**Kick-off: power line sensor installation drone**

Our field crews fit ball-shaped monitoring sensors to live overhead conductors. They need a multi-rotor aircraft that carries a sensor to the line, fixes it and leaves. We build it for our own crews, 30 a year.

**The sensor.** A ball of 200 mm and 3.5 kg. It is carried open, and its upper shell swings shut over the conductor under a light push. A 10 mm hexagon socket in its base, 56 mm behind the ball's centre, locks it at 1.2 N m. The base also has a flat steel plate and two key recesses.

**The line**
- Conductors of 16 to 40 mm, sloping up to 10 degrees, always live.
- In gusts the pilot holds height to about ±120 mm.
- A conductor that meets the nose square on must not reach a propeller.
- The aircraft must take the line's potential in a controlled way, before the line nears its electronics.
- If the installing equipment loses power, or the pilot orders it, the aircraft must be able to leave the conductor.

**The aircraft**
- Ten minutes of hover with the sensor aboard.
- 44.4 V nominal supply; the crews' chargers take 22.2 V packs.
- At most 14 kg without sensor, since two people lift it over fences.
- Packs without tools to pass a van opening 1.2 m square.
- Lands on grass, gravel and snow at up to 2 g, with 40 mm free under its lowest equipment.
- Other equipment of ours clamps to two 12 mm rails, 155 mm between axes. Keep them.

**Who makes it.** A small unmanned-aircraft workshop. It has no moulds or press tools, and no extraction for machining fibre laminates. Two fitters do all the assembly.

The designer's answer:

## What the line asks of the aircraft

I budget 12 kg for the aircraft. With the 3.5 kg sensor it takes off at 15.5 kg, or 152 N. The conductor lies across the nose, so everything that meets it must tolerate errors in height, slope and thickness. Three load cases size the structure: a 2 g pull-up, a 2 g landing on snow, where the skids find no grip, and the pull of the line on the tool.

## Where the sensor hangs

| Choice | Taken | Rejected, and why |
|---|---|---|
| Sensor position | Under the hub, 36 mm ahead of centre | Ahead of the blades, 0.86 m out: 29 N m, so front and rear rotors change by 15 N each at release, out of 25 N |
| Slope of the line | Tool sways 12° each way | Fixed tool: banking 10° accelerates the aircraft sideways at 1.7 m/s² |
| Legs | Swing up sideways | Fixed in the same place: 5 mm between strut and a 40 mm line, and no room for the tool to sway |
| Rotors | Six | Four of the same: 38 N each in hover, with about 1.3 times the weight in thrust |

## Rotors and packs

Six 533 mm propellers on a 1,133 mm wheelbase leave about 30 mm between discs, since the rotors lean inward. Each lifts 25.3 N. The ideal hover power is 25.3^1.5 / √(2 × 1.225 × 0.223) = 172 W; I allow 8 A at 44.4 V, or 355 W. Peak thrust is an estimated 50 N per rotor, twice the hover load. The motors are rated at 0.9 N m, against an estimated 0.7 in hover.

Six packs of 22.2 V and 4.5 Ah make three strings of two. Using 80% gives 13.5 × 0.8 / 50 A = 13 minutes. Four packs, even with the lower weight, just miss ten.

## Arms that fold and stay put

Each 28 mm carbon tube ends in a nylon socket on a 6 mm pin, 165 mm from the hub's axis. At 2 g the moment is 51 N × 0.41 m = 21 N m. It presses the socket on a solid stop 31 mm above the pin: 680 N on 6 × 35 mm, or 3 MPa. Thrust therefore never loads the latch, which only keeps a resting arm from dropping. It turns by hand and clicks at both ends.

## Legs and the landing load

A bought worm-geared retract swings each leg through 74° by crank and link. With the leg down these lie in line, so the landing load cannot turn the crank. At 2 g a leg takes 76 N × 2 at 183 mm, or 28 N m. The link acts 48.5 mm from the leg's pin and carries 574 N.

The crank runs in the mount's nylon wall, which relieves the retract's shaft. The link sits 15 mm outside the middle of that bearing, so the edge sees about 574 / (15 × 12) × (1 + 6 × 15 / 12) = 27 MPa if the shaft takes nothing. That is high for sintered nylon and needs a drop test; if the edge yields, the wall must get a metal bush.

The lowered legs stand 0.5 mm from a rubber bumper on each jaw and hold the tool plumb on the ground.

## Meeting a live line

Two steel whiskers hang below the front arms and touch the conductor first. Wires bond them, the guards and the hooks to the hub. A carbon-tube frame round each front propeller holds off a line that lies across both frames. It stands about 52 mm ahead of the blade tips by estimate. A frame 60 mm shorter would leave 8 mm, which its own flex could use up.

## Drawing the line in and letting it go

Hardened guide rods form a mouth about 360 mm high. A hook on each jaw then draws the conductor into a V. Its servo stalls at 3.2 N m, which is 52 N at 62 mm, less the return spring. The V moves 17 mm and is set by hand for the conductor's size, so the line always lies on the ball's centre.

A padded lever pushes the shell shut. A gear motor of 1.5 N m turns a sprung hexagon bit through 1:1 mitre gears. The bit gives way by 6 mm until it finds the socket.

A permanent magnet of 70 N holds the 34 N sensor in its tray. It lets go only while a current runs through its coil, which the tool sends once the lock is tight. A spring opens each hook when its servo is dead. All the tool's drives run only while the flight controller holds one line low, so the pilot's command, a broken wire and a loose plug all have the same effect. With an electromagnet, an unlocked ball would then rest in the tray by its weight alone, and could fall on the crew. The permanent magnet keeps its hold. Its pull has to be tested: enough to draw a closed but unlocked ball off the line, yet well below the empty aircraft's 12 × 9.81 = 118 N, so that sinking still frees a locked ball.

## Pieces and how they are made

Thirty aircraft a year and no moulds point to printing, cutting and bought tube.

| Pieces | Material | Process and what it asks |
|---|---|---|
| Hub plates, 1.5 mm | 7075-T6 | Laser-cut flat; all openings in one cut |
| Root brackets, drive frame | 6061-T6 | Milled; the bracket's inner corners are rounded for the cutter |
| Crossbars, hooks, closer, rail caps, guard clamps | 6061-T6 | Laser-cut; all but the closer are then drilled, reamed or tapped |
| Leg cranks; leg links | 7075-T6 | Milled; laser-cut |
| Sockets, pods, bays, legs' joints, housings, jaws | PA12 | Powder printed; hollows need holes for the powder |
| Arms, struts, skids, rails, masts, guards | Carbon tube, 1 mm wall | Bought cut to length. As the workshop has no extraction, the tube supplier also drills the arms' rivet holes. The printed holes that meet them are slots along the arm, since nylon varies by more than the rivets' play |
| Hinge pins; sway pins and spindle | 7075-T6; stainless 303 | Turned |
| Lock bit | Stainless 420 | Turned, milled, hardened, ground |
| Guides; whiskers | Stainless 420; spring steel 301 | Bent; guides hardened afterwards |

Most exposed nylon gets a conductive coat. The tool's two spine shells shrink unequally, so one spigot sits in a round socket and the other in a slot. They are best printed in one build.

## Cables

The leads to the motor pods run inside the arm tubes, with slack at the fold. One harness and a bonding wire pass the sway pivot to the tool, which has its own 12 V, 20 A converter. Locking takes an estimated 15.3 A, and a stalled drive cannot pull down the flight controller's separate supply.

## Assembly and service

Brackets, distribution board, bays, legs and rails go on the lower plate. The arms are pinned on, then the upper plate closes the hub. The tool is built separately, clamped to the rails by its crossbars, and comes off with eight screws once its harness and bonding wire are released. Propellers, guards and packs come last. Packs slide out by hand. Whether two fitters can build 30 a year isn't shown; the hours of each step must be added up.

## Check against the brief

| Target | Verdict |
|---|---|
| 3.5 kg sensor | Met at 15.5 kg take-off; no mass is left in my budget |
| 14 kg empty | Met: 12 kg |
| 10 min hover | To be tested: 13 min calculated |
| 44.4 V, 22.2 V packs | Met |
| 16 to 40 mm conductors | Seats fit, but their switches fall short: these reach 2 mm and the end sizes lie at about 1.8 mm. Such switches are assured to only 81% of their reach, or 1.6 mm, so a type with a longer one is needed |
| 10° slope | Met in light wind only: 12° leaves 2° for banking. In what wind must crews work on such a line? More needs a wider sway |
| ±120 mm height | To be tested: on a 10° slope, 240 + 40 + 67 mm leaves only 13 mm in a 360 mm mouth. If lines miss it, the guides must open wider |
| Locking at 1.2 N m | Met: 1.5 N m rated, less about 5% in the gears, is 1.4 N m |
| Blades clear of the line | To be tested: about 52 mm, less the flex of the frames, which must be measured. If they must stand further ahead, the van's opening leaves 0.17 m |
| Line's potential | To be tested; bonding is measured on each aircraft. Hub plate and hooks are drawn anodised all over, which insulates: they must be bare under the wires' ring terminals |
| Leaving without power | To be tested: springs must drive dead servos back, the magnet must let a locked ball go under the aircraft's weight, and under a 40 mm line the tool can sink only an estimated 2 mm further than it must to clear the ball; if that is too little, the jaws need more room above the line |
| Packs through 1.2 m | Met only with a stand: about 0.8 m across and 1.03 m high on it. The folded guards reach 280 mm below the skids, so a stand that lifts these by 300 mm must go with each aircraft; it isn't in the model yet |
| 2 g landing on snow | To be tested, because of the crank's bearing |
| 40 mm under the lowest equipment | Met under the tool, with about 55 mm. Not shown under the whiskers: 42 mm as drawn leaves 2 mm for play in arms and legs, so it must be measured, and the whiskers shortened if they hang lower. As drawn they end 13 mm lower than the tool. Whiskers 44 mm longer would hang down to the ground and flex there |
| Rails 12 mm, 155 mm apart | Met |

The mounts' nylon also creeps under its screws. These have washers where they enter the brackets, and are tightened lightly with thread locker.

For the buyer: some of these tests hold up flights. The magnet's pull must be tested before any flight with a sensor. The frames' flex, the bonding and the leaving without power must be tested before any flight to a line.

design.py (build123d, millimetres) builds the pieces and their assembly, and ends with product, the parts list, where each made piece names the folder of its shop programs. Its other words: bodies: what moves as one, the first standing still; joins: how the copies of a body hold; joints: a tree, each at 0 in the pose drawn; stops: copies that meet at the end of a range; loops: pins that close a linkage; couples: gears, screws, belts and cables; followers: pushed along until they touch; springs: their two ends; order: each copy with the way it comes from, and how far; show: about six seconds of the product at work; stands: false if it is held, hung or bolted down; bends: pressed aside as the other moves; carries: the load of its use; yearly: how many are made in a year; spec: the ratings, loads, sizes and flows of such a product; drives: what moves each axis; tools: tool points with their payload; balances: it walks, flies, swims or balances; harnesses: wires and cables with their ends, holds and runs, cut to length. Part 1 of 4:

FILE: design.py
"""Six-rotor aircraft with an underslung tool that sets ball sensors on live overhead lines. The nose is -x, the left side -y."""
import math
from functools import cache

from build123d import *


# Hub
WHEELBASE = 1133
ARM_AT = (150, 210, 270, 330, 30, 90)  # the first two are the front arms
BAY_AT = (0, 60, 120, 180, 240, 300)
PLATE_T = 1.5
DECK_WINDOW_R, DECK_WINDOW = 124, (34, 80)  # over the four side bays
DECK_OPENINGS = [(36, 0, 36, 40), (-10, 52, 80, 28), (85, 0, 28, 60), (131, 0, 20, 76), (-97, 0, 14, 56), (0, -105, 40, 34), (0, 105, 40, 34), (-129, -31, 24, 22), (-129, 31, 24, 22)]  # x, y, sizes; the first is the cable way
FLOOR_Z, HUB_H = 473, 55  # top of the lower plate, over the whiskers' ends; room between the plates
DECK_Z = FLOOR_Z + HUB_H + PLATE_T
FOLD_R, FOLD_UP, FOLD = 165, 21, 90  # the arm's pin: radius, height over the lower plate, travel
FOLD_Z, SIDE_FOLD = FLOOR_Z + FOLD_UP, 85.5  # the two side arms come to rest on the lowered legs
ROOT_W, ROOT_GAP, ROOT_IN, ROOT_OUT = 48, 36, -30, 10  # root bracket about the pin
ROOT_LOW, ROOT_TOP = -FOLD_UP, HUB_H - FOLD_UP
ROOT_SIDE = [(ROOT_IN, ROOT_LOW), (ROOT_OUT, ROOT_LOW), (ROOT_OUT, 6), (-4, ROOT_TOP), (ROOT_IN, ROOT_TOP)]
ROOT_WEBS, ROOT_CORNER = (2, 6), 6.5
ROOT_WINDOW, ROOT_HOLES, ROOT_HOLE_D = ((-26.5, -6.5), (-10.5, 23.5)), [(-19, -11), (-19, 11)], 12
ROOT_SCREW_Y, ROOT_SCREWS_LOW, ROOT_SCREWS_TOP, ROOT_TAP = 21, (-26, 4), (-26, -12), (7.5, 9)
STOP_X = -7  # the face that thrust presses the arm against
PIN_D, PIN_PLAY, PIN_HEAD, PIN_GROOVE, PIN_NOSE = 6, 0.04, (9, 1.5), (5, 0.8), 3
PIVOT_D = 6.1  # in nylon, drilled after sintering
LATCH_X, LATCH_GRIP, LATCH_REACH, LATCH_H, LUG_CROWN = -18, 19, 25, 17, 12
LATCH_TURN, DETENT_R, DETENT_D, PEG_R, PEG_D = 90, 12, 2.8, 6.5, 4  # at each end of its turn a peg meets the end of its slot and a ball clicks home
PLUNGER_D, PLUNGER_L, PLUNGER_BALL, PLUNGER_OUT = 6, 14, 3.5, 1  # ball plunger M6 x 14
INSERT_D, INSERT_L, INSERT_TOP = 7, 8, 15  # its heat-set insert in the latch
BATTERY_IN, BATTERY_OUT, BATTERY_W, BATTERY_H = 90, 215, 85, 42
BAY_IN, BAY_OUT, BAY_WALL, BAY_SCREW, BAY_PEG = 104, 160, 1.5, (153, 47), (110, 36)
CATCH_X, CATCH_DEPTH, CATCH_L = 152, 2, 40  # the barb that keeps a battery in
BAY_RIB, BAY_RIM, BAY_LEAD = 6, 3, 2  # ribs that carry the catch, and the rim and lead-in of the mouth
BUS_FLAT, BUS_TAB, BUS_T, BUS_POST_R = 62, (88, 32), 2, 58  # distribution board
BLADE_AT, BLADE_D, TIE_R = (78, 4.5), 5, 102
BUS_Z = FLOOR_Z - PLATE_T + 8
BUS_VOLTS, ARM_AMPS = 44.4, 8  # each motor in a loaded hover
COVER_PLAN = [(-110, 38), (-80, 72), (36, 72), (66, 32)]
COVER_LEVELS, COVER_WALL = [(0, 0), (19, 3), (27, 13)], 1.2  # height, inset
COVER_SCREWS = [(x, y) for x in (-60, 24) for y in (-77, 77)]
MASTS, MAST_D, MAST_L, MAST_SEAT = [(-128, 0), (96, -52), (96, 52)], 8, 128, 13
MAST_SCREW = 11
STUBS = (-72, 110)

# Arms; s runs along the tube from the pin, n upward from its axis
DIHEDRAL, TUBE_UP = 8, 10
TUBE_D, TUBE_WALL, TUBE_FROM, TUBE_TO = 28, 1, 19, 368
SOCKET_TO, SLEEVE_D, RIVETS = 60, 33, (46, 345)  # a rivet clocks the tube in its socket, another the pod on the tube
RIVET_SLOT = (4.5, 3.3)  # in the nylon, along the arm, since the tube comes drilled
POD_D, POD_H, POD_FROM, POD_BOLT = 70, 20, 331, (347, -19)
MOTOR_D, MOTOR_H, MOTOR_PCD, BELL_N = 66, 32, 32, 27
MOTOR_S = (WHEELBASE / 2 - FOLD_R + (TUBE_UP + BELL_N) * math.sin(math.radians(DIHEDRAL))) / math.cos(math.radians(DIHEDRAL))
LID_T, LID_SCREW, PROP_SCREW = 2.2, 28, 7.5
POD_DECK, POD_RIB, LIMITER_D, LIMITER_FLANGE = 4, (22.5, 24.5), 5, (8, 1)  # metal sleeves take the motor screws' clamp past the nylon
ESC_AT, ESC_EARS, EAR_T, LAMP_D = (-5, 3), 17, 1.6, 12
PROP_D, PROP_PITCH, CONING = 533, 178, 3
BLADE = [(27, 17, 5), (45, 28, 4.5), (75, 48, 4), (110, 47, 3.4), (150, 41, 2.8), (195, 32, 2.2), (235, 23, 1.6), (257, 14, 1.2), (PROP_D / 2, 6, 1)]  # radius, chord, thickness
PROP_AT = (50, 146, 112, 150, 90, 76)

# Guards and whiskers, in the plane of a front arm
GUARD_D, GUARD_N, GUARD_FROM, CORNER_GAP, CORNER_L = 8, -30, 82, 6, 24
GUARD_CHIN, GUARD_PEAK, GUARD_BACK, GUARD_FOOT = (729, GUARD_N), (833, 120), (140, 108), (92, 18)  # a line across both front rods stays ahead of the blades
COLLAR_S, CLAMP_S, CLAMP_T, CLAMP_W, CLAMP_BOLT_N = 90, 309, 8, 15, -20
WHISKER_S, WHISKER_D, WHISKER_L, WHISKER_R, WHISKER_RAKE, WHISKER_SPLAY = 368, 2, 548, 10, 6, 12.5  # with the legs down they end 42 above the ground
TERMINAL, TERMINAL_Z, TERMINAL_SCREW, WHISKER_SEAT = (10, 15), (-18, 7), -13, -6

# Legs; u runs outward from the leg's pin, v upward, w along the pin
LEG_Y, LEG_Z, LEG_L, LEG_UP, LEG_TRAVEL = 100, 448, 510, 5, 74  # on its legs the aircraft stands 789 high, at its front frames
STRUT_D, STRUT_FROM, STRUT_TO, SKID_D, SKID_L = 22, 30, LEG_L - 12, 16, 502
LEG_RING_U, LEG_RING = 300, (32, 6)
TEE_HALF, TEE_LUG, TEE_BOLT = 32, 5, -17.5  # half length of the tee, half thickness of the lug that clamps the skid, and v of its bolt
CRANK_AT, CRANK_R, CRANK_T, LINK_T, LINK_EYE = (43, -23), 27, 5, 5, (72, -19)  # crank and link lie straight when the leg is down
CRANK_W, EYE_W, EYE_T, EYE_D, RETRACT_W, RETRACT_WALL, RETRACT_GRIP = -25, -19, 29, 5.1, -44, 13, 11.2
CRANK_D, JOURNAL_D, JOURNAL_PLAY = 17, 15, 0.1  # the crank runs in the mount's wall, which keeps landing loads off the retract's shaft
RETRACT_HOLES = [(u, v) for u in (-8, 25) for v in (-9, 9)]
MOUNT_TOP, MOUNT_T = FLOOR_Z - PLATE_T - LEG_Z, 9
MOUNT_SCREWS = [(-16, 0), *((FOLD_R + x - LEG_Y, w) for x in ROOT_SCREWS_LOW for w in (-ROOT_SCREW_Y, ROOT_SCREW_Y))]
MOUNT_TOE, MOUNT_FORK = FOLD_R + ROOT_OUT - LEG_Y, ROOT_GAP + 0.6  # two toes carry the leg's moment into the root bracket, and the arm folds between them
MOUNT_WASHER = 0.5  # under each screw into the bracket

RAIL_D, RAIL_Y, RAIL_Z, RAIL_L = 12, 77.5, 428, 226
HANGER_X, HANGER_T, HANGER_SCREW = 100, 12, 57.7
BAR_X, BAR_T, BAR_LOW, CAP_H, CAP_SCREW, CAP_GAP = 75, 6, -12, 11, 11.5, 0.5
SWAY_POSE, SWAY, LUG_T = 8, 12, 10
SWAY_SPRING, SWAY_WASHER = 2.6, 1.6  # a wave spring on each pin damps the swing and takes up the stack
SWAY_GRIP = SWAY_SPRING + BAR_T + 1 + LUG_T + SWAY_WASHER

# Tool, about the sway axis
BALL_X, BALL_Z, BALL_D = -36, -228, 200  # where the sensor lies while it is carried; under a 40 mm line the tool can sink clear of bit, keys and rim
HALF_W, WALL, NECK_WALL = 42, 1.5, 2.5  # the walls are thicker round the neck and behind the jaws
FLANK = [(0, 0), (14, 0.04), (26, 0.2), (36, 0.55), (HALF_W, 1)]  # y, share of the rounding that is reached there
THROAT_AT, THROAT_R, THROAT_ANGLE, FRONT_ROUND, BACK_ROUND = (-22, -218), 114, 56, 30, 13
SPINE_TOP, SPINE_FOOT, SPINE_BACK, NOSE_Z, SHOULDER = -16, -255, 219, -33, (141, -55)
VENTS, VENT_TOP, SEAMS = [(141, 8, -172), (158, 6, -182), (174, 6, -193)], -128, (-70, -124)  # x, width, lower end
SHELL_SCREWS = [(-48, -48), (48, -38), (78, -116), (136, -29), (205, -92), (107, -236)]
SPIGOTS = (SHELL_SCREWS[2], SHELL_SCREWS[0])  # the middle one locates the left shell in a round socket, the front one clocks it in a slot
SPIGOT_D, SPIGOT_H, SPIGOT_SOCKET, SPIGOT_SLOT, SPIGOT_LEAD = 5.9, 1.2, (6.2, 1.4), 7, 0.3
SHELL_CLEAR = 3.8  # the left shell's screw holes take up the unlike shrinkage of the two shells
NECK_SCREWS, NECK_Z = (136, 164, 192), -247
INLET_RIB, THROAT_RIB, NECK_RIB = (48, -52), (93, -110), (164, -261)  # slotted ribs for cable ties
CAMERA_AT, CAMERA_TILT, CAMERA_LEAD = (-97, -45), 50, (18, 0, -11)  # it looks down at guides, hooks and ball
WHIP_Z, NUB_Z, INLET_X = -63, -215, 24
BOND_AT, BOND_BOSS, ROOF_RIB = (122, 14), 4, 9  # bolt of the bonding wires, depth of its boss and of the ribs under the sway stops
HOUSING = [(92, -215), (92, -306), (68, -331), (-20, -331), (-20, -386), (10, -416), (190, -389), (205, -368), (205, -322), (217, -296), (SPINE_BACK, -215)]
PAN_Z, PAN_SCREWS = -378, [(x, y) for x in (72, 172) for y in (-30, 30)]
ARMING_Z, BLE_Z = -348, -283
JAW_Y, JAW_T, JAW_PAD = 130, 12, 4
JAW = [(-150, -239), (-140, -227), (-68, -228), (-45, -250), (-27, -250), (-1, -218), (-22, -198), (-14, -182), (12, -193), (39, -193), (41, -254), (22, -268), (-80, -270), (-102, -251), (-140, -246)]
LINE_D, LINES = 22, (16, 40)  # the conductor that the seats are set for, and the range that they can be set to
SEAT = [(0, 0), (21, 21), (23, 36), (27, 36), (27, 1), (13, -13), (13, -27), (-21, -27), (-25, -22), (-25, 0), (-34, 5), (-34, 8), (-15, 15)]  # a V about its apex, which centres the line in the ball
SEAT_T, SEAT_SCREWS, SEAT_SCREW_Z, SEAT_NUT_SINK = 12, (-20, 6), -260, 5
FENDER_AT, FENDER_D, FENDER_GAP = (132, -250), 18, 0.5  # the lowered legs hold the tool between two bumpers
BUMPER_D, BUMPER_D2, BUMPER_H, BUMPER_HOLE, BUMPER_SINK, BUMPER_SEAT, BUMPER_WASHER = 15, 12.5, 8, 3.3, 6.8, 2.2, 8.4  # rubber foot 15 x 8
RIB_D, RIB_WALL = 14, 1.6
RIBS = [[(-72, JAW_Y, -262), (-44, 109, -326), (10, 47, -359)], [(4, JAW_Y, -260), (21, 110, -330), (46, 47, -361)], [(30, JAW_Y, -259), (80, 100, -281), (132, 47, -292)]]
JAW_SCREWS = [(-2, -370), (19.5, -351), (60, -370), (147, -292)]  # a straight driver reaches each between the ribs
JAW_CLEAR = 3.6  # their holes in the jaw's pads, ISO 273 coarse
JAW_LEAD, BOND_LEAD, TRAY_LEAD = (116, -272), (112, -304), (23, -374)
SEAT_SENSOR, SENSOR_D, SENSOR_L, SENSOR_GAP = 12.5, 8, 16, 0.3
GUIDE_D, GUIDE_R, GUIDE_SPLAY = 4, 5, 8
UPPER_GUIDE = [(6, -207), (-113, -154), (-294, 45), (-31, -183), (5, -199)]
LOWER_GUIDE = [(-122, 118, -237), (-122, 141, -237), (-140, 141, -228), (-294, 226, -386), (-14, 147, -256), (-14, 126, -256)]  # it lifts the line over the jaw's nose
HOOK_AT, HOOK_T, HOOK_TRAVEL = (24, -214), 4, 51
HOOK = [(-87, 36), (-51, 61), (-6, 22), (14, 6), (58, -34), (53, -39), (16, -10), (6, -14), (-9, -12), (-14, 4), (-14, 15), (-52, 49), (-82, 31)]
RETURN_PIN, RETURN_POST, RETURN_Y = (20, -7), (37, -263), 148.3  # a spring opens each hook if the power fails
RETURN_EYE, RETURN_PEG, RETURN_D, RETURN_WIRE = 4, 5, 9, 1.2  # the screw and the peg in its two loops, its coil and its wire
SERVO_HOLES, HORN_UP, HORN_SCREW = [(x, y) for x in (-34.85, 14.65) for y in (-5, 5)], 17, 8  # standard 40 x 20 servo
CLOSER_AT, CLOSER_Y, CLOSER_L, CLOSER_REST, CLOSER_TRAVEL = (-10, -46), 7, 95, -32, 40  # it ends short of dead centre, so a leaving ball pushes it open
BIT_X, APEX_Z, BIT_AF, BIT_TRAVEL = 20, -362, 10, 6  # lock drive; its sizes count from the gears' apex
FRAME_X, FRAME_W, FRAME_Z, FRAME_GAP, FRAME_WALL = (-16, 31), 36, (-33, 27), (-27, 19), 4
FRAME_SCREWS = [(x, y) for x in (-11, 17) for y in (-13, 13)]
UPPER_BEARING, LOWER_BEARING, BEARING_B, SEAT_CLEAR = (12, 21), (8, 16), 5, 18.5  # bearings 6801 and 688
LOWER_SEAT = LOWER_BEARING[1] + 0.03  # room for retaining compound
LOCK_PCD, LOCK_BOSS = 28, 22
GEAR_M, GEAR_TEETH, GEAR_FACE, GEAR_BACK, GEAR_SCREW = 1.5, 20, 6.5, 26, -21.7
SPINDLE = [(8, -33, -28), (10, -28, -26.5), (12, -26.5, 27), (14, 27, 27.6), (16, 27.6, 43)]  # diameter, from, to
SPINDLE_GROOVE, SPINDLE_FLAT, SPINDLE_BORE, BIT_PIN_Z = (11.5, 20.9, 22), (5.5, 6), (8, 9), 37
BIT_TAIL, BIT_NECK, BIT_TIP, BIT_NOSE, BIT_PLAY, BIT_SLOT = 27, 49, 63, (7, 3), 0.08, 3.1
SPRING_D, SPRING_WIRE = 7, 0.7
TRAY_Z, TRAY_R, TRAY_RIBS, TRAY_KEY, TRAY_SENSOR_AT = -329, 50, (18.3, 30), (-22, 32), 20
MAGNET_D, MAGNET_H, MAGNET_FLOOR = 25, 20, 3  # it holds the ball by a steel plate in its base, and lets go while a current runs
BOARD_AT, BOARD_SIZE, BOARD_T = (162, 32, -184), (76, 96), 1.6
BOARD_HOLES = [(x, y) for x in (-33, 33) for y in (-43, 43)]
COMPUTER_AT, CONVERTER_AT, UNIT_Y, UNIT_EARS = (156, -96), (96, -52), 32, 34

PILOT, M3_CLEAR, M4_CLEAR, GLUE_PLAY, CLINCH_D = 2.3, 3.4, 4.5, 0.2, 4.2
BASE, CUT = (Align.CENTER, Align.CENTER, Align.MIN), Mode.SUBTRACT
X, Y, Z, DOWN, BACK = (1, 0, 0), (0, 1, 0), (0, 0, 1), (0, 0, -1), (-1, 0, 0)
SIDES = (-1, 1)


def polar(r, angle, about=(0, 0)):
    return about[0] + r * math.cos(math.radians(angle)), about[1] + r * math.sin(math.radians(angle))


def spun(point, angle):
    return polar(point[1], angle + 90, polar(point[0], angle))


def bearing_to(a, b):
    return math.degrees(math.atan2(b[1] - a[1], b[0] - a[0]))


def xz(point, y=0):
    return Vector(point[0], y, point[1])


LINK_L = round(math.dist(spun(LINK_EYE, LEG_UP - LEG_TRAVEL), CRANK_AT) - CRANK_R, 1)
EYE_UP = spun(LINK_EYE, LEG_UP)
EYE_SPAN = math.dist(EYE_UP, CRANK_AT)
CRANK_UP = bearing_to(CRANK_AT, EYE_UP) + math.degrees(math.acos((CRANK_R**2 + EYE_SPAN**2 - LINK_L**2) / (2 * CRANK_R * EYE_SPAN)))
CRANK_PIN = polar(CRANK_R, CRANK_UP, CRANK_AT)
CRANK_TRAVEL = round(CRANK_UP - bearing_to(CRANK_AT, spun(LINK_EYE, LEG_UP - LEG_TRAVEL)))
FOLD_STOP = (STOP_X + FOLD_UP * math.sin(math.radians(DIHEDRAL))) / math.cos(math.radians(DIHEDRAL))  # the lower plate's edge ends the fold
RETURN_RUN = xz(HOOK_AT) + xz(RETURN_PIN) - xz(RETURN_POST)
RETURN_L = round(RETURN_RUN.length + (RETURN_EYE + RETURN_PEG) / 2 + RETURN_WIRE, 1)  # over its two loops
DETENT_SINK = (PLUNGER_BALL - math.sqrt(PLUNGER_BALL**2 - DETENT_D**2)) / 2
SEAT_Z = BALL_Z - LINE_D / math.sqrt(2)
SEAT_RANGE = [round((LINE_D - d) / math.sqrt(2), 1) for d in LINES[::-1]]
SEAT_EYE = Plane(origin=xz(polar(SEAT_SENSOR, 45)), z_dir=(-1, 0, 1))  # on the V's rear flank
STANCE = LEG_TRAVEL - LEG_UP
FENDER = Plane(origin=(0, *FENDER_AT), z_dir=(0, *polar(1, 90 - STANCE)))
FENDER_L = round((Vector(0, LEG_Y, LEG_Z - RAIL_Z) - FENDER.origin).dot(FENDER.z_dir) - STRUT_D / 2 - FENDER_GAP - BUMPER_H, 1)
MAGNET_Z = BALL_Z - BALL_D / 2 - MAGNET_H
CAMERA = Pos(xz(CAMERA_AT)) * Rot(0, -CAMERA_TILT, 0)


# Features that many pieces share

def block(xs, ys, zs, mode=Mode.ADD):
    with Locations((sum(xs) / 2, sum(ys) / 2, sum(zs) / 2)):
        Box(*(abs(b - a) for a, b in (xs, ys, zs)), mode=mode)


def rod(a, b, d, mode=Mode.ADD):
    run = Vector(b) - Vector(a)
    with Locations(Plane(origin=a, z_dir=run)):
        Cylinder(d / 2, run.length, align=BASE, mode=mode)


def bore(mouth, floor, d, lead=0.5):
    """A hole with a lead-in at its mouth."""
    rod(mouth, floor, d, CUT)
    with Locations(Plane(origin=mouth, z_dir=Vector(floor) - Vector(mouth))):
        Cone(d / 2 + lead, d / 2 - lead, 2 * lead, align=BASE, mode=CUT)


def outline(points, plane=Plane.XY, radius=0):
    area = sum(a[0] * b[1] - b[0] * a[1] for a, b in zip(points, [*points[1:], points[0]]))
    with BuildSketch(plane) as sketch:
        Polygon(*(points if area > 0 else points[::-1]), align=None)
        if radius:
            fillet(sketch.vertices(), radius)
    return sketch.sketch


def turned(points, mode=Mode.ADD):
    revolve(outline(points, Plane.XZ), Axis.Z, mode=mode)


def both_sides(half):
    return [*half, *((-a, b) for a, b in half[::-1])]


def inset(points, by):
    """A counter-clockwise polygon with every side moved inward."""
    moved = []
    for a, b, c in zip([points[-1], *points], points, [*points[1:], points[0]]):
        bend = (bearing_to(b, c) - bearing_to(a, b) + 180) % 360 - 180
        moved.append(polar(by / math.cos(math.radians(bend / 2)), bearing_to(a, b) + 90 + bend / 2, b))
    return moved


def tube(d, length, wall=TUBE_WALL):
    with BuildPart() as part:
        with BuildSketch():
            Circle(d / 2)
            Circle(d / 2 - wall, mode=CUT)
        extrude(amount=length)
    return part.part


# Hub

def make_lower_plate():
    half, gap = ROOT_W / 2 + 2, ROOT_GAP / 2 + 0.1
    lobe = [(FOLD_R + ROOT_OUT, -half), (FOLD_R + ROOT_OUT, half)]
    with BuildPart() as plate:
        with BuildSketch():
            add(outline([spun(p, a) for a in sorted(ARM_AT) for p in lobe], radius=4))
            for a in ARM_AT:
                with Locations(Rot(0, 0, a)):
                    with Locations((FOLD_R + FOLD_STOP, 0)):
                        Rectangle(30, 2 * gap, align=(Align.MIN, Align.CENTER), mode=CUT)
                    with Locations(*[(FOLD_R + x, s * ROOT_SCREW_Y) for x in ROOT_SCREWS_LOW for s in SIDES]):
                        Circle(1.6, mode=CUT)
                    with Locations((TIE_R, -5), (TIE_R, 5)):
                        SlotOverall(5, 2.4, mode=CUT)  # for a cable tie
            for a in BAY_AT:
                with Locations(Rot(0, 0, a)):
                    with Locations((134, 0)):
                        RectangleRounded(38, 58, 8, mode=CUT)
                    with Locations(*[(x, s * y) for x, y in (BAY_SCREW, BAY_PEG) for s in SIDES]):
                        Circle(M3_CLEAR / 2, mode=CUT)
                    with Locations((BUS_POST_R, 0)):
                        Circle(CLINCH_D / 2, mode=CUT)
            with Locations(*[(0, s * (LEG_Y + MOUNT_SCREWS[0][0])) for s in SIDES]):
                Circle(CLINCH_D / 2, mode=CUT)
            with GridLocations(2 * HANGER_X, 2 * HANGER_SCREW, 2, 2):
                Circle(2.25, mode=CUT)
            Circle(46, mode=CUT)
        extrude(amount=PLATE_T)
    return plate.part


def peg_slot():
    play = 0.2
    short = math.degrees(play / PEG_R)
    with BuildSketch() as slot:
        with BuildLine(mode=Mode.PRIVATE):
            arc = CenterArc((0, 0), PEG_R, 180 + short, LATCH_TURN - 2 * short)
        SlotArc(arc, PEG_D + 2 * play)
    return slot.sketch


def make_upper_plate():
    lobe = [(FOLD_R + STOP_X - 0.5, s * (ROOT_W / 2 + 2)) for s in SIDES]
    with BuildPart() as plate:
        with BuildSketch():
            add(outline([spun(p, a) for a in sorted(ARM_AT) for p in lobe], radius=4))
            with PolarLocations(FOLD_R, 6, min(ARM_AT)):
                with Locations(*[(x, s * ROOT_SCREW_Y) for x in ROOT_SCREWS_TOP for s in SIDES]):
                    Circle(1.6, mode=CUT)
                with Locations((LATCH_X, 0)):
                    Circle(2.1, mode=CUT)
                    add(peg_slot(), mode=CUT)
                    with Locations(*[polar(DETENT_R, 180 + a) for a in (0, LATCH_TURN)]):
                        Circle(DETENT_D / 2, mode=CUT)
            with Locations(*[Rot(0, 0, a) * Pos(DECK_WINDOW_R, 0) for a in BAY_AT if a % 180]):
                RectangleRounded(*DECK_WINDOW, 8, mode=CUT)
            with Locations(*COVER_SCREWS):
                Circle(CLINCH_D / 2, mode=CUT)
            with Locations(*[polar(MAST_SCREW, bearing_to((0, 0), m) + s * 90, m) for m in MASTS for s in SIDES], *[(x, 0) for x in STUBS]):
                Circle(M3_CLEAR / 2, mode=CUT)
            for x, y, *size in DECK_OPENINGS:
                with Locations((x, y)):
                    RectangleRounded(*size, 6, mode=CUT)
        extrude(amount=PLATE_T)
    return plate.part


def make_root_bracket():
    low, high = ROOT_LOW + ROOT_WEBS[0], ROOT_TOP - ROOT_WEBS[1]
    with BuildPart() as bracket:
        extrude(outline(ROOT_SIDE, Plane.XZ), ROOT_W / 2, both=True)
        with BuildSketch(Plane.YZ.offset(ROOT_IN)):
            with Locations((0, (low + high) / 2)):
                RectangleRounded(ROOT_GAP, high - low, ROOT_CORNER)
        extrude(amount=ROOT_OUT - ROOT_IN, mode=CUT)
        block((STOP_X, ROOT_OUT), (-ROOT_GAP / 2, ROOT_GAP / 2), (ROOT_LOW, ROOT_TOP), CUT)
        rod((0, -ROOT_W, 0), (0, ROOT_W, 0), PIN_D, CUT)
        with BuildSketch(Plane.XZ):
            with Locations(tuple(sum(span) / 2 for span in ROOT_WINDOW)):
                RectangleRounded(*(b - a for a, b in ROOT_WINDOW), ROOT_CORNER)
        extrude(amount=ROOT_W, both=True, mode=CUT)
        for at in ROOT_HOLES:
            rod((*at, ROOT_TOP), (*at, 0), ROOT_HOLE_D, CUT)
        for xs, z, way in ((ROOT_SCREWS_LOW, ROOT_LOW, 1), (ROOT_SCREWS_TOP, ROOT_TOP, -1)):
            for x, y in [(x, s * ROOT_SCREW_Y) for x in xs for s in SIDES]:
                rod((x, y, z), (x, y, z + way * ROOT_TAP[0]), 3, CUT)
                rod((x, y, z), (x, y, z + way * ROOT_TAP[1]), 2.5, CUT)
        rod((LATCH_X, 0, ROOT_TOP), (LATCH_X, 0, high), 4, CUT)
    return bracket.part


def pin_profile(grip):
    """Head on z = 0, shank toward -z, with the groove for a DIN 6799 clip of size 5."""
    r, (head_d, head_h), (groove_d, groove_w) = (PIN_D - PIN_PLAY) / 2, PIN_HEAD, PIN_GROOVE
    a, end = -grip - 0.1, -grip - PIN_NOSE
    return [(0, end), (r - 0.5, end), (r, end + 0.5), (r, a - groove_w), (groove_d / 2, a - groove_w), (groove_d / 2, a), (r, a), (r, 0), (head_d / 2, 0), (head_d / 2, head_h), (0, head_h)]


def make_hinge_pin():
    with BuildPart() as pin:
        turned(pin_profile(ROOT_W))
    return pin.part


def make_latch():
    with BuildPart() as latch:
        Cylinder(8, LATCH_H, align=BASE)
        extrude(outline([(0, -7.5), (LATCH_REACH, -7), (LATCH_REACH, 7), (0, 7.5)], Plane.XY.offset(2.2), 2), LATCH_H - 2.2)
        chamfer(latch.faces().sort_by(Axis.Z)[-1].edges(), 1)
        turned([(10, 0), (LATCH_GRIP, 0), (LATCH_GRIP, 9), (10, 9)], CUT)  # passes over the socket's lug
        with BuildSketch():
            SlotCenterPoint((-DETENT_R / 2, 0), (-DETENT_R, 0), 2 * PLUNGER_D)
        extrude(amount=INSERT_TOP)
        rod((-PEG_R, 0, 0), (-PEG_R, 0, 0.2 - PLATE_T), PEG_D)
        rod((-DETENT_R, 0, 0), (-DETENT_R, 0, INSERT_TOP), PLUNGER_D + 0.2, CUT)
        rod((-DETENT_R, 0, INSERT_TOP), (-DETENT_R, 0, INSERT_TOP - INSERT_L - 1), INSERT_D, CUT)
        bore((0, 0, 0), (0, 0, LATCH_H), 5.3)
        bore((0, 0, LATCH_H), (0, 0, 9.45), 10.6)
    return latch.part


def make_battery_bay():
    half, high = BATTERY_W / 2 + 0.3, BATTERY_H + 0.8
    roof, root, rim = high - BAY_WALL, BAY_OUT - CATCH_L, BAY_OUT - BAY_RIM
    with BuildPart() as bay:
        block((BAY_IN, BAY_OUT), (-half, half), (0, high))
        fillet(bay.edges().filter_by(Axis.X).group_by(Axis.Z)[-1], 2)
        extrude(outline(both_sides([(half + 1.5, 0), (half + 1.5, high), (half - 2, high + 4), (13, high + BAY_RIB)]), Plane.YZ.offset(rim)), BAY_RIM)
        extrude(outline(both_sides([(half - 2, high), (half - 4, high + 3), (13, high + BAY_RIB)]), Plane.YZ.offset(root)), -4)
        for s in SIDES:
            block((root, rim), (s * 11, s * 13), (high, high + BAY_RIB))
            block((BAY_SCREW[0] - 4, BAY_SCREW[0] + 4), (s * half, s * BAY_SCREW[1]), (0, 11))
            rod((BAY_SCREW[0], s * BAY_SCREW[1], 0), (BAY_SCREW[0], s * BAY_SCREW[1], 11), 8)
            bore((BAY_SCREW[0], s * BAY_SCREW[1], 0), (BAY_SCREW[0], s * BAY_SCREW[1], 11), PILOT, 0.3)
            rod((BAY_PEG[0], s * BAY_PEG[1], 0), (BAY_PEG[0], s * BAY_PEG[1], -1.3), 3.1)
        block((BAY_IN, BAY_OUT), (BAY_WALL - half, half - BAY_WALL), (2, roof), CUT)
        with BuildSketch():
            with Locations((134, 0)):
                RectangleRounded(38, 58, 8)
        extrude(amount=2, mode=CUT)
        with BuildSketch(Plane.XZ):
            with Locations((128, high / 2)):
                with GridLocations(9, 0, 4, 1):
                    SlotOverall(28, 5, rotation=90)
        extrude(amount=half, both=True, mode=CUT)
        with BuildSketch(Plane.XY.offset(roof)):
            with Locations(*[((root + rim) / 2, s * 27) for s in SIDES]):
                RectangleRounded(29, 20, 5)
        extrude(amount=BAY_WALL, mode=CUT)
        block((root, BAY_OUT), (-11, 11), (high, high + BAY_RIB), CUT)
        for s in SIDES:
            block((root, BAY_OUT), (s * 10, s * 11), (roof, high), CUT)  # frees the catch's tongue
        extrude(outline([(CATCH_X, roof), (CATCH_X, roof - CATCH_DEPTH), (CATCH_X + 1, roof - CATCH_DEPTH), (rim, roof)], Plane.XZ), 8, both=True)
        tongue = [(root, high), (BAY_OUT, high), (BAY_OUT, high + 9), (BAY_OUT + 4, high + 9), (BAY_OUT + 4, high + 11), (BAY_OUT - 2.5, high + 11), (BAY_OUT - 2.5, high + 1.5), (root, high + 1.5)]
        extrude(outline(tongue, Plane.XZ), 10, both=True)  # a finger lifts it by its lip
        extrude(outline([(rim, 2), (BAY_OUT, 0.9), (BAY_OUT, roof + BAY_LEAD), (rim, roof)], Plane.XZ), half - BAY_WALL, both=True, mode=CUT)
    return bay.part


def make_distribution_board():
    with BuildPart() as board:
        with BuildSketch() as plan:
            RegularPolygon(BUS_FLAT, 6, major_radius=False)
            with PolarLocations(BUS_TAB[0] / 2, 6):
                Rectangle(*BUS_TAB)
            fillet(plan.vertices(), 1)
            with PolarLocations(BUS_POST_R, 6):
                Circle(1.6, mode=CUT)
            with PolarLocations(BLADE_AT[0], 6):
                with GridLocations(0, 2 * BLADE_AT[1], 1, 2):
                    Circle(BLADE_D / 2, mode=CUT)
        extrude(amount=BUS_T)
    return board.part


def cover_body(wall):
    plan = [*((x, -y) for x, y in COVER_PLAN), *COVER_PLAN[::-1]]
    top = COVER_LEVELS[-1][0]
    hump = [(-64, -30), (8, -30), (8, 30), (-64, 30)]
    with BuildPart() as body:
        loft([outline(inset(plan, by + wall), Plane.XY.offset(z - wall * (z / top) ** 2), 10) for z, by in COVER_LEVELS], ruled=True)
        loft([outline(inset(hump, by + wall / 2), Plane.XY.offset(z - wall), 8) for z, by in ((top, 0), (top + 8, 9))])
    return body.part


def make_top_cover():
    with BuildPart() as cover:
        add(cover_body(0))
        with BuildSketch():
            with Locations(*[(x, y - math.copysign(4, y)) for x, y in COVER_SCREWS]):
                SlotOverall(18, 10, rotation=90)
            with Locations(*COVER_SCREWS):
                Circle(M3_CLEAR / 2, mode=CUT)
        extrude(amount=3)
        add(cover_body(COVER_WALL), mode=CUT)
        rod((STUBS[0], 0, 0), (STUBS[0], 0, 40), 23, CUT)
        for x, y in (*MASTS, (STUBS[1], 0)):
            rod((x / 2, y / 2, 2), (x, y, 2), 10, CUT)  # cable notch
    return cover.part


def make_mast_foot():
    with BuildPart() as foot:
        with BuildSketch():
            SlotOverall(2 * MAST_SCREW + 8, 9, rotation=90)
        extrude(amount=9)
        Cone(8, 6.5, 30, align=BASE)
        bore((0, 0, 30), (0, 0, MAST_SEAT), MAST_D + GLUE_PLAY)
        rod((0, 0, 0), (0, 0, MAST_SEAT), 6.4, CUT)
        block((-9, 0), (-3, 3), (0, 10), CUT)  # the receiver's cable leaves here
        for s in SIDES:
            bore((0, s * MAST_SCREW, 0), (0, s * MAST_SCREW, 9), PILOT, 0.3)
    return foot.part


def make_mast():
    return tube(MAST_D, MAST_L)


def make_mast_cap():
    with BuildPart() as cap:
        turned([(3.2, -12), (6, -12), (7, -2), (12, 0.5), (31, 2), (31, 6), (29.7, 6), (29.7, 3.5), (3.2, 3.5)])
        bore((0, 0, -12), (0, 0, 0), MAST_D + GLUE_PLAY)
    return cap.part


# Arms

def make_arm_socket():
    half, ear = ROOT_GAP / 2 - 0.2, -STOP_X

    def along(s, n=0):
        return xz(spun((s, TUBE_UP + n), DIHEDRAL))

    with BuildPart() as socket:
        with BuildSketch(Plane.XZ):
            Circle(ear)
            Polygon((STOP_X, 0), spun((0, -ear), DIHEDRAL), spun((30, -ear), DIHEDRAL), spun((30, 27.5), DIHEDRAL), (8, ROOT_TOP + 1), (STOP_X, ROOT_TOP + 1), align=None)
        extrude(amount=half, both=True)
        with Locations(Plane(origin=along(16), z_dir=along(17) - along(16))):
            add(socket_taper(), mode=CUT)
        rod(along(16), along(SOCKET_TO), SLEEVE_D)
        extrude(outline([(-10, -10), spun((16, -12), DIHEDRAL), spun((16, 22.8), DIHEDRAL), (-10, 25)], Plane.XZ), 11, both=True, mode=CUT)  # cable way between the ears
        with BuildSketch(Plane.XY.offset(ROOT_TOP + 1)):
            with Locations((LATCH_X + LATCH_GRIP - LUG_CROWN, 0)):
                Circle(LUG_CROWN)
            with Locations((STOP_X, 0)):
                Rectangle(20, 16, align=(Align.MIN, Align.CENTER), mode=Mode.INTERSECT)
        extrude(amount=8)  # the latch turns in front of this lug, and keeps the arm on its stop
        bore(along(SOCKET_TO), along(TUBE_FROM), TUBE_D + GLUE_PLAY)
        bore(along(16), along(TUBE_FROM), 20, 0.8)
        rod((0, -half, 0), (0, half, 0), PIVOT_D, CUT)
        with BuildSketch(Plane(origin=along(RIVETS[0]), x_dir=along(1) - along(0), z_dir=along(0, 1) - along(0))):
            SlotOverall(*RIVET_SLOT)
        extrude(amount=SLEEVE_D, mode=CUT)
    return socket.part


def socket_taper():
    """What is taken off the socket's square root to blend it into the sleeve."""
    with BuildPart() as ring:
        turned([(31, 0), (40, 0), (40, 16), (SLEEVE_D / 2 - 1, 16)])
    return ring.part


def make_arm_tube():
    with BuildPart() as arm:
        add(tube(TUBE_D, TUBE_TO - TUBE_FROM))
        for s in RIVETS:
            rod((0, 0, s - TUBE_FROM), (TUBE_D, 0, s - TUBE_FROM), 3.3, CUT)
    return arm.part


def make_motor_pod():
    mouth, floor, bolt, half = POD_FROM - MOTOR_S, TUBE_TO - MOTOR_S, (POD_BOLT[0] - MOTOR_S, POD_BOLT[1]), POD_H / 2
    inside = (LID_T - half, half - POD_DECK)
    with BuildPart() as pod:
        Cylinder(POD_D / 2, POD_H)
        fillet(pod.edges().sort_by(Axis.Z)[-1], 2)
        with BuildSketch(Plane.YZ.offset(floor)):
            Ellipse(SLEEVE_D / 2 - 0.3, SLEEVE_D / 2 - 0.5)
        with BuildSketch(Plane.YZ.offset(-27)):
            Ellipse(19, half - 1)
        loft()
        rod((mouth, 0, 0), (floor + 2, 0, 0), SLEEVE_D)
        extrude(outline([(bolt[0] - 13, -12), (bolt[0] - 5, -24), (bolt[0] + 5, -24), (bolt[0] + 13, -12)], Plane.XZ, 3), 7, both=True)
        rod((0, 0, -POD_H), (0, 0, inside[0]), POD_D - 3, CUT)
        with BuildSketch(Plane.XY.offset(inside[0])):
            Circle(POD_D / 2 - 1.5)
            with GridLocations(0, sum(POD_RIB), 1, 2):
                Rectangle(POD_D, POD_RIB[1] - POD_RIB[0], mode=CUT)  # two ribs lead from the deck to a bulkhead at the neck
            with Locations((-26, 0)):
                Rectangle(10, POD_D, align=(Align.MAX, Align.CENTER), mode=CUT)
            with Locations((-26, -POD_RIB[0]), (-26, POD_RIB[0])):
                Rectangle(14, 14, rotation=45, mode=CUT)
        extrude(amount=inside[1] - inside[0], mode=CUT)
        for s in SIDES:
            rod((0, s * LID_SCREW, inside[0]), (0, s * LID_SCREW, inside[1]), 8)
            block((-1, 1), (s * LID_SCREW, s * (POD_D / 2 - 1)), inside)
            bore((0, s * LID_SCREW, inside[0]), (0, s * LID_SCREW, 2), PILOT, 0.3)
            rod(xz(ESC_AT, s * ESC_EARS), (ESC_AT[0], s * ESC_EARS, inside[1]), 6)
            bore(xz(ESC_AT, s * ESC_EARS), (ESC_AT[0], s * ESC_EARS, half - 1.2), 1.7, 0.2)
        for xs in ((-22, -18), (9, 13)):
            block(xs, (-6, 6), (ESC_AT[1], inside[1]))  # seats of the speed controller
        bore((mouth, 0, 0), (floor, 0, 0), TUBE_D + 0.1)
        with BuildSketch(Plane.YZ.offset(floor)):
            SlotOverall(22, 12)
        extrude(amount=18, mode=CUT)
        block((mouth, floor - 3), (-0.6, 0.6), (-30, 0), CUT)
        rod(xz(bolt, -12), xz(bolt, 12), M3_CLEAR, CUT)
        with BuildSketch():
            with Locations((RIVETS[1] - MOTOR_S, 0)):
                SlotOverall(*RIVET_SLOT)
        extrude(amount=SLEEVE_D, mode=CUT)
        with PolarLocations(MOTOR_PCD / 2, 4, 45):
            Hole(LIMITER_D / 2)
        Hole(5.5)
        with BuildSketch(Plane.XY.offset(half)):
            with Locations((25, 0)):
                SlotOverall(16, 8, rotation=90)  # phase leads
        extrude(amount=-POD_DECK, mode=CUT)
    return pod.part


def make_pod_lid():
    with BuildPart() as lid:
        with BuildSketch():
            Circle(POD_D / 2 - 1.75)
            with GridLocations(7, 0, 6, 1):
                SlotOverall(36, 3.5, rotation=90, mode=CUT)
            Circle(LAMP_D / 2 + 2.3)
            Circle(LAMP_D / 2 + 0.3, mode=CUT)
            with GridLocations(0, 2 * LID_SCREW, 1, 2):
                Circle(1.6, mode=CUT)
        extrude(amount=LID_T)
    return lid.part


# Guards and whiskers

def collar_outline():
    """A ring round the arm with a tail round the guard's lower rod; one screw across the slit draws both shut."""
    with BuildSketch() as sketch:
        Circle(TUBE_D / 2 + 4)
        with Locations((0, GUARD_N + 4)):
            RectangleRounded(CLAMP_W, 24, 2)
        Circle(TUBE_D / 2 + 0.05, mode=CUT)
        with Locations((0, GUARD_N)):
            Circle(GUARD_D / 2 + 0.05, mode=CUT)
            Rectangle(1.2, 36, mode=CUT)
    return sketch.sketch


def make_guard_clamp():
    with BuildPart() as clamp:
        extrude(collar_outline(), CLAMP_T)
        rod((-10, CLAMP_BOLT_N, CLAMP_T / 2), (10, CLAMP_BOLT_N, CLAMP_T / 2), M3_CLEAR, CUT)
    return clamp.part


def make_guard_collar():
    foot = Vector(0, GUARD_FOOT[1], GUARD_FOOT[0] - COLLAR_S)
    up = (Vector(0, GUARD_BACK[1], GUARD_BACK[0] - COLLAR_S) - foot).normalized()
    with BuildPart() as collar:
        extrude(collar_outline(), 8, both=True)
        rod(foot - up * 4, foot + up * CORNER_L, GUARD_D + 6)
        Hole(TUBE_D / 2 + 0.05)
        bore(foot + up * CORNER_L, foot, GUARD_D + GLUE_PLAY)
        rod((-10, CLAMP_BOLT_N, 0), (10, CLAMP_BOLT_N, 0), M3_CLEAR, CUT)
    return collar.part


def guard_corner(at, first, second, through=False):
    with BuildPart() as corner:
        Sphere(8.5, rotation=(90, 0, 0))
        ways = [(xz(to) - xz(at)).normalized() for to in (first, second)]
        for way in ways:
            rod(way * 2, way * CORNER_L, GUARD_D + 5)
        bore(ways[0] * CORNER_L, ways[0] * CORNER_GAP, GUARD_D + GLUE_PLAY)
        bore(ways[1] * CORNER_L, ways[1] * (-CORNER_L if through else CORNER_GAP), GUARD_D + GLUE_PLAY)
    return corner.part


def make_guard_chin():
    return guard_corner(GUARD_CHIN, (GUARD_FROM, GUARD_N), GUARD_PEAK)


def make_guard_peak():
    return guard_corner(GUARD_PEAK, GUARD_CHIN, GUARD_BACK, through=True)


def make_guard_elbow():
    return guard_corner(GUARD_BACK, GUARD_FOOT, GUARD_PEAK)


def make_guard_lower_rod():
    return tube(GUARD_D, GUARD_CHIN[0] - GUARD_FROM - CORNER_GAP)


def make_guard_front_rod():
    return tube(GUARD_D, round(math.dist(GUARD_CHIN, GUARD_PEAK)) - CORNER_GAP - 9)


def make_guard_top_rod():
    return tube(GUARD_D, round(math.dist(GUARD_BACK, GUARD_PEAK)))


def make_guard_post():
    return tube(GUARD_D, round(math.dist(GUARD_FOOT, GUARD_BACK)) - CORNER_GAP)


def make_whisker_terminal():
    w, h = TERMINAL
    with BuildPart() as terminal:
        block((-w / 2, w / 2), (-h / 2, h / 2), TERMINAL_Z)
        rod((-w, 0, 0), (w, 0, 0), GUARD_D + 0.1, CUT)  # set on the guard's rod with conductive epoxy
        rod((0, 0, TERMINAL_Z[0]), (0, 0, 0), WHISKER_D + 0.1, CUT)
        rod((0, -h, TERMINAL_SCREW), (0, h, TERMINAL_SCREW), 3, CUT)
    return terminal.part


WHISKER = [Vector(0, 0, 0), Vector(0, 0, -20), xz(polar(WHISKER_L - 20, WHISKER_RAKE - 90, (0, -20)))]


def bends_of(points, radius):
    """For each corner of a bent rod: where its arc starts, its middle and where it ends."""
    arcs = []
    for a, b, c in zip(points, points[1:], points[2:]):
        u, v = (a - b).normalized(), (c - b).normalized()
        half = math.radians(u.get_angle(v)) / 2
        arcs.append((b + u * (radius / math.tan(half)), b + (u + v).normalized() * (radius / math.sin(half) - radius), b + v * (radius / math.tan(half))))
    return arcs


def bent_rod(points, d, radius=GUIDE_R):
    with BuildPart() as bent:
        with BuildLine():
            last = points[0]
            for arc in bends_of(points, radius):
                Line(last, arc[0])
                ThreePointArc(*arc)
                last = arc[2]
            Line(last, points[-1])
        with BuildSketch(Plane(origin=points[0], z_dir=points[1] - points[0])):
            Circle(d / 2)
        sweep()
    return bent.part


def make_whisker():
    return bent_rod(WHISKER, WHISKER_D, WHISKER_R)


# Legs

def make_leg_mount():
    under, cheek, fork = MOUNT_TOP - MOUNT_T, ROOT_W / 2 + 2, MOUNT_FORK / 2
    toes = [(MOUNT_TOE, RETRACT_W), (MOUNT_TOE, -fork), (61, -fork), (52, -12), (52, 12), (61, fork), (MOUNT_TOE, fork), (MOUNT_TOE, cheek)]
    bay_x, bay_y = spun((BAY_SCREW[0], -BAY_SCREW[1]), BAY_AT[2])
    with BuildPart() as mount:
        extrude(outline([(-22, -7), (-14, -cheek), (4, RETRACT_W), *toes, (-14, cheek), (-22, 7)], Plane.XZ.offset(-MOUNT_TOP)), MOUNT_T)
        extrude(outline([(7, under), (7, -5), (28, -18), (31, -18), (31, under)], Plane.XY.offset(RETRACT_W)), -RETRACT_W - 14.5)  # ties the retract's wall to the pivot's cheek
        extrude(outline([(11, under - 2), (11, -2), (26, -11), (26, under - 2)], Plane.XY.offset(RETRACT_W + 5), 3), -RETRACT_W - 5 - ROOT_W / 2, mode=CUT)
        rod((19, 3, RETRACT_W), (19, 3, 0), 8, CUT)  # lets the powder out
        rod(polar(12, LEG_UP), polar(60, LEG_UP), STRUT_D + 8, CUT)  # the raised leg lies here
        for s in SIDES:
            with BuildSketch(Plane.XY.offset(s * ROOT_W / 2)):
                Circle(9)
                Polygon((-9, 0), (9, 0), (20, under), (-14, under), align=None)
            extrude(amount=-s * (ROOT_W / 2 - 13.4))
        extrude(outline([(4, MOUNT_TOP), (28, -14), (28, -39), (MOUNT_TOE, -39), (MOUNT_TOE, MOUNT_TOP)], Plane.XY.offset(RETRACT_W)), RETRACT_WALL)
        bore((0, 0, ROOT_W / 2), (0, 0, -ROOT_W / 2), PIVOT_D)
        bore((*CRANK_AT, RETRACT_W + RETRACT_WALL), (*CRANK_AT, RETRACT_W), JOURNAL_D, 0.3)
        with Locations((*CRANK_AT, RETRACT_W + RETRACT_WALL)):
            with Locations(*RETRACT_HOLES):
                CounterBoreHole(M3_CLEAR / 2, 3.1, RETRACT_WALL - RETRACT_GRIP, RETRACT_WALL)
        rod((CRANK_AT[0] + 19, CRANK_AT[1], RETRACT_W), (CRANK_AT[0] + 19, CRANK_AT[1], RETRACT_W + RETRACT_WALL), 12, CUT)
        block((TIE_R - LEG_Y - 4, TIE_R - LEG_Y + 4), (under, MOUNT_TOP), (-9, 9), CUT)  # room for the arm's cable tie
        rod((bay_y - LEG_Y, MOUNT_TOP, bay_x), (bay_y - LEG_Y, MOUNT_TOP - 3, bay_x), 7, CUT)  # and for the head of a bay's screw
        for u, w in MOUNT_SCREWS:
            rod((u, under, w), (u, MOUNT_TOP, w), M3_CLEAR, CUT)
    return mount.part

def make_leg_knuckle():
    with BuildPart() as knuckle:
        with BuildSketch():
            Circle(9)
            Polygon((0, -9), (26, -5), (26, 5), (0, 9), align=None)
        extrude(amount=13, both=True)
        with Locations(Plane.YZ.offset(12)):
            Cone(6, STRUT_D / 2 + 3, 13, align=BASE)
        rod((25, 0, 0), (80, 0, 0), STRUT_D + 6)
        with BuildSketch(Plane.XY.offset(EYE_W)):
            with Locations((LINK_EYE[0], LINK_EYE[1] + 6)):
                SlotOverall(26, 14, rotation=90)
        extrude(amount=EYE_T)
        bore((80, 0, 0), (STRUT_FROM, 0, 0), STRUT_D + GLUE_PLAY)
        bore((0, 0, 13), (0, 0, -13), PIVOT_D)
        bore((*LINK_EYE, EYE_W + EYE_T), (*LINK_EYE, EYE_W), EYE_D, 0.3)
    return knuckle.part


def make_leg_crank():
    with BuildPart() as crank:
        with BuildSketch():
            with Locations((CRANK_R / 2, 0)):
                SlotCenterToCenter(CRANK_R, CRANK_D)
            with Locations((CRANK_R, 0)):
                Circle(2, mode=CUT)
        extrude(amount=CRANK_T)
        rod((0, 0, 0), (0, 0, -RETRACT_WALL), JOURNAL_D - JOURNAL_PLAY)
        Hole(3)
        rod((0, 0, CRANK_T / 2), (-CRANK_D, 0, CRANK_T / 2), 3, CUT)
    return crank.part


def make_leg_link():
    with BuildPart() as link:
        with BuildSketch():
            with Locations((LINK_L / 2, 0)):
                SlotCenterToCenter(LINK_L, 13)
            Circle(EYE_D / 2, mode=CUT)
            with Locations((LINK_L, 0)):
                Circle(2, mode=CUT)
        extrude(amount=LINK_T)
    return link.part


def make_leg_strut():
    return tube(STRUT_D, STRUT_TO - STRUT_FROM)


def make_skid_tee():
    with BuildPart() as tee:
        turned([(0, -TEE_HALF), (10, -TEE_HALF), (11.5, 2 - TEE_HALF), (11.5, TEE_HALF - 2), (10, TEE_HALF), (0, TEE_HALF)])
        with Locations(Plane.ZY):
            Cone(9, STRUT_D / 2 + 2.5, 11, align=BASE)
        rod((-11, 0, 0), (-48, 0, 0), STRUT_D + 5)
        extrude(outline([(TEE_BOLT - 5, -10), (-8, -16), (-8, 16), (TEE_BOLT - 5, 10)], Plane.YZ, 2), TEE_LUG, both=True)
        bore((-48, 0, 0), (STRUT_TO - LEG_L, 0, 0), STRUT_D + GLUE_PLAY)
        bore((0, 0, TEE_HALF), (0, 0, -TEE_HALF), SKID_D + 0.1)
        block((-0.6, 0.6), (0, -30), (-TEE_HALF, TEE_HALF), CUT)
        rod((-TEE_LUG, TEE_BOLT, 0), (TEE_LUG, TEE_BOLT, 0), M3_CLEAR, CUT)
    return tee.part


def make_skid():
    return tube(SKID_D, SKID_L)


# Rails and sway pivot

def make_rail_hanger():
    top = FLOOR_Z - PLATE_T - RAIL_Z
    with BuildPart() as hanger:
        with BuildSketch():
            add(outline(both_sides([(38, top - 7), (54, top - 17), (RAIL_Y - 8, 0), (RAIL_Y + 7, 3), (68, top)]), radius=3))
            with GridLocations(2 * RAIL_Y, 0, 2, 1):
                Circle(RAIL_D / 2 + 4)
        extrude(amount=HANGER_T / 2, both=True)
        for s in SIDES:
            bore((s * RAIL_Y, 0, HANGER_T / 2), (s * RAIL_Y, 0, -HANGER_T / 2), RAIL_D + GLUE_PLAY)
            bore((s * HANGER_SCREW, top, 0), (s * HANGER_SCREW, top - 13, 0), 3.3)
    return hanger.part


def make_rail():
    return tube(RAIL_D, RAIL_L)


def make_crossbar():
    def foot(y):  # the spine's top lands here at the end of the sway
        return y, (SPINE_TOP + y * math.sin(math.radians(SWAY))) / math.cos(math.radians(SWAY))

    end = RAIL_Y + CAP_SCREW + 5
    with BuildPart() as bar:
        with BuildSketch():
            add(outline(both_sides([(12, -9), foot(16), foot(26), (31, -4), (52, -4), (58, BAR_LOW), (end, BAR_LOW), (end, -CAP_GAP), (59, -CAP_GAP), (53, 7), (12, 10)]), radius=1.5))
            with GridLocations(2 * RAIL_Y, 0, 2, 1):
                Circle(RAIL_D / 2, mode=CUT)
            Circle(PIN_D / 2, mode=CUT)
            with GridLocations(34, 0, 2, 1):
                SlotOverall(16, 7, mode=CUT)
        extrude(amount=BAR_T)
        for y in [s * RAIL_Y + t * CAP_SCREW for s in SIDES for t in SIDES]:
            rod((y, BAR_LOW, BAR_T / 2), (y, 0, BAR_T / 2), M3_CLEAR, CUT)
    return bar.part


def make_rail_cap():
    with BuildPart() as cap:
        with BuildSketch():
            add(outline(both_sides([(CAP_SCREW + 5, CAP_GAP), (CAP_SCREW + 5, CAP_H)]), radius=1.5))
            Circle(RAIL_D / 2, mode=CUT)
        extrude(amount=BAR_T)
        for s in SIDES:
            rod((s * CAP_SCREW, 0, BAR_T / 2), (s * CAP_SCREW, CAP_H, BAR_T / 2), 3, CUT)
    return cap.part


def make_sway_pin():
    with BuildPart() as pin:
        turned(pin_profile(SWAY_GRIP))
    return pin.part


# Tool

def across(wall):
    """Levels from the left flank to the right one: y, and the share of the rounding."""
    return [(s * y * (1 - wall / HALF_W), share) for s, rows in ((-1, FLANK[:0:-1]), (1, FLANK)) for y, share in rows]


def spine_section(y, share, wall):
    """The spine's side outline at y. Its throat is an arc round the open ball, which runs on as a slope to the nose."""
    (x, z), r, back = THROAT_AT, THROAT_R + FRONT_ROUND * share + wall, SPINE_BACK - BACK_ROUND * share - wall
    nx, nz = polar(1, THROAT_ANGLE)
    nose, top, foot = x + (r - (NOSE_Z - z) * nz) / nx, SPINE_TOP - wall, SPINE_FOOT - wall
    with BuildSketch(Plane.XZ.offset(-y)) as section:
        with BuildLine():
            ThreePointArc(*(polar(r, a, THROAT_AT) for a in (THROAT_ANGLE, THROAT_ANGLE / 2, 0)))
            Polyline((x + r, z), (x + r, foot), (back, foot), (back, SHOULDER[1] - 0.7 * wall), (SHOULDER[0] - BACK_ROUND * share - 0.3 * wall, top), (nose, top), (nose, NOSE_Z), polar(r, THROAT_ANGLE, THROAT_AT))
        make_face()
    return section.sketch


@cache
def spine_body(wall):
    with BuildPart() as body:
        loft([spine_section(y, share, wall) for y, share in across(wall)])
    return body.part


UNIT_SCREWS = [(x + s * UNIT_EARS, z) for x, z in (COMPUTER_AT, CONVERTER_AT) for s in SIDES]
BOARD_SCREWS = [(BOARD_AT[0] + x, BOARD_AT[2] + y) for x, y in BOARD_HOLES]
CLOSER_SCREWS = [(CLOSER_AT[0] - x, CLOSER_AT[1] + y) for x, y in SERVO_HOLES]
LUGS = [(s * (BAR_X - BAR_T / 2 - 1), s * (BAR_X - BAR_T / 2 - 1 - LUG_T)) for s in SIDES]  # outer and inner face


def spine_room(side):
    """The hollow of one shell, less the bosses and ribs that stand in it."""
    wall_y, low = side * HALF_W, SPINE_TOP - ROOF_RIB
    with BuildPart() as room:
        add(spine_body(WALL))
        for at in SHELL_SCREWS:
            rod(xz(at, -side), xz(at, wall_y), 9.5 if side < 0 else 8, CUT)
        for _, inner in LUGS:
            block((inner, math.copysign(BAR_X + 5, inner)), (-side, wall_y), (SPINE_TOP, low), CUT)
        extrude(outline([(side * 26, low), (wall_y, low), (wall_y, low - 22)], Plane.YZ.offset(BAR_X)), 3, both=True, mode=CUT)
        block((NECK_SCREWS[0] - 8, NECK_SCREWS[-1] + 8), (side * (HALF_W - NECK_WALL), wall_y), (SPINE_FOOT - 3, NECK_Z + 12), CUT)
        if side > 0:
            rod((*BOND_AT, SPINE_TOP), (*BOND_AT, SPINE_TOP - BOND_BOSS), 9, CUT)
            for at in UNIT_SCREWS + BOARD_SCREWS:
                rod(xz(at, UNIT_Y), xz(at, wall_y), 7, CUT)
            for x in sorted({x for x, _ in CLOSER_SCREWS}):
                block((x - 3.5, x + 3.5), (CLOSER_Y, wall_y), (CLOSER_AT[1] - 9, CLOSER_AT[1] + 9), CUT)
    return room.part


def camera_hood():
    with BuildPart() as hood:
        with BuildSketch(Plane.YZ.offset(-2)):
            RectangleRounded(30, 28, 4)
        extrude(amount=26)
    return hood.part


def camera_pocket():
    with BuildPart() as pocket:
        block((0, 22.2), (-12.1, 12.1), (-11.1, 11.1))
        rod((-3, 0, 0), (0, 0, 0), 14.4)
        rod(CAMERA_LEAD, Vector(CAMERA_LEAD) + (0, 0, -3.2), 5)
    return pocket.part


def spine_shell(side):
    with BuildPart() as shell:
        add(spine_body(0))
        rod((SPINE_BACK - 1, 0, NUB_Z), (SPINE_BACK + 4, 0, NUB_Z), 8)
        add(spine_room(side), mode=CUT)
        add(CAMERA * camera_hood())
        rod((SPINE_BACK - 2, 0, WHIP_Z), (SPINE_BACK + 2, 0, WHIP_Z), 14)
        block((-200, 300), (0, -side * 60), (0, -300), CUT)
        add(CAMERA * camera_pocket(), mode=CUT)
        block((CLOSER_AT[0] + 6, CLOSER_AT[0] + 68), (-18, 18), (-90, -145), CUT)  # the closer swings out here
        rod((INLET_X, 0, SPINE_TOP + 1), (INLET_X, 0, SPINE_TOP - 4), 12, CUT)
        rod((SPINE_BACK - 8, 0, WHIP_Z), (SPINE_BACK + 3, 0, WHIP_Z), 6.4, CUT)
        with BuildSketch(Plane.XZ.offset(-side * HALF_W)):
            for x, w, low in VENTS:
                with Locations((x, (VENT_TOP + low) / 2)):
                    SlotOverall(VENT_TOP - low, w, rotation=90)
        extrude(amount=WALL + 0.5, both=True, mode=CUT)
        for z in SEAMS:
            block((100, 204), (side * (HALF_W - 0.4), side * (HALF_W + 1)), (z - 0.6, z + 0.6), CUT)
        for x in NECK_SCREWS:
            rod((x, side * (HALF_W + 1), NECK_Z), (x, side * (HALF_W - 3), NECK_Z), SHELL_CLEAR if side < 0 else 3.2, CUT)
    return shell.part


def tie_rib(at, normal, span, slots):
    with BuildPart() as rib:
        with BuildSketch(Plane(origin=xz(at), x_dir=Y, z_dir=normal)):
            with Locations((sum(span) / 2, 0)):
                Rectangle(span[1] - span[0], 12)
            with Locations(*[(y, 0) for y in slots]):
                Rectangle(2.6, 5, mode=CUT)
        extrude(amount=1, both=True)
    return rib.part


def make_left_shell():
    (middle, front), (width, depth) = SPIGOTS, SPIGOT_SOCKET
    with BuildPart() as shell:
        add(spine_shell(-1))
        for at in SHELL_SCREWS:
            rod(xz(at, -4), xz(at, -HALF_W - 1), 6.5, CUT)
            rod(xz(at, 0), xz(at, -4), SHELL_CLEAR, CUT)
        bore(xz(middle, 0), xz(middle, -depth), width, SPIGOT_LEAD)
        for wider, deep, taper in ((0, depth, 0), (2 * SPIGOT_LEAD, 2 * SPIGOT_LEAD, 45)):
            with BuildSketch(Plane.XZ):
                with Locations(front):
                    SlotOverall(SPIGOT_SLOT + wider, width + wider, rotation=bearing_to(middle, front))
            extrude(amount=deep, taper=taper, mode=CUT)
    return shell.part
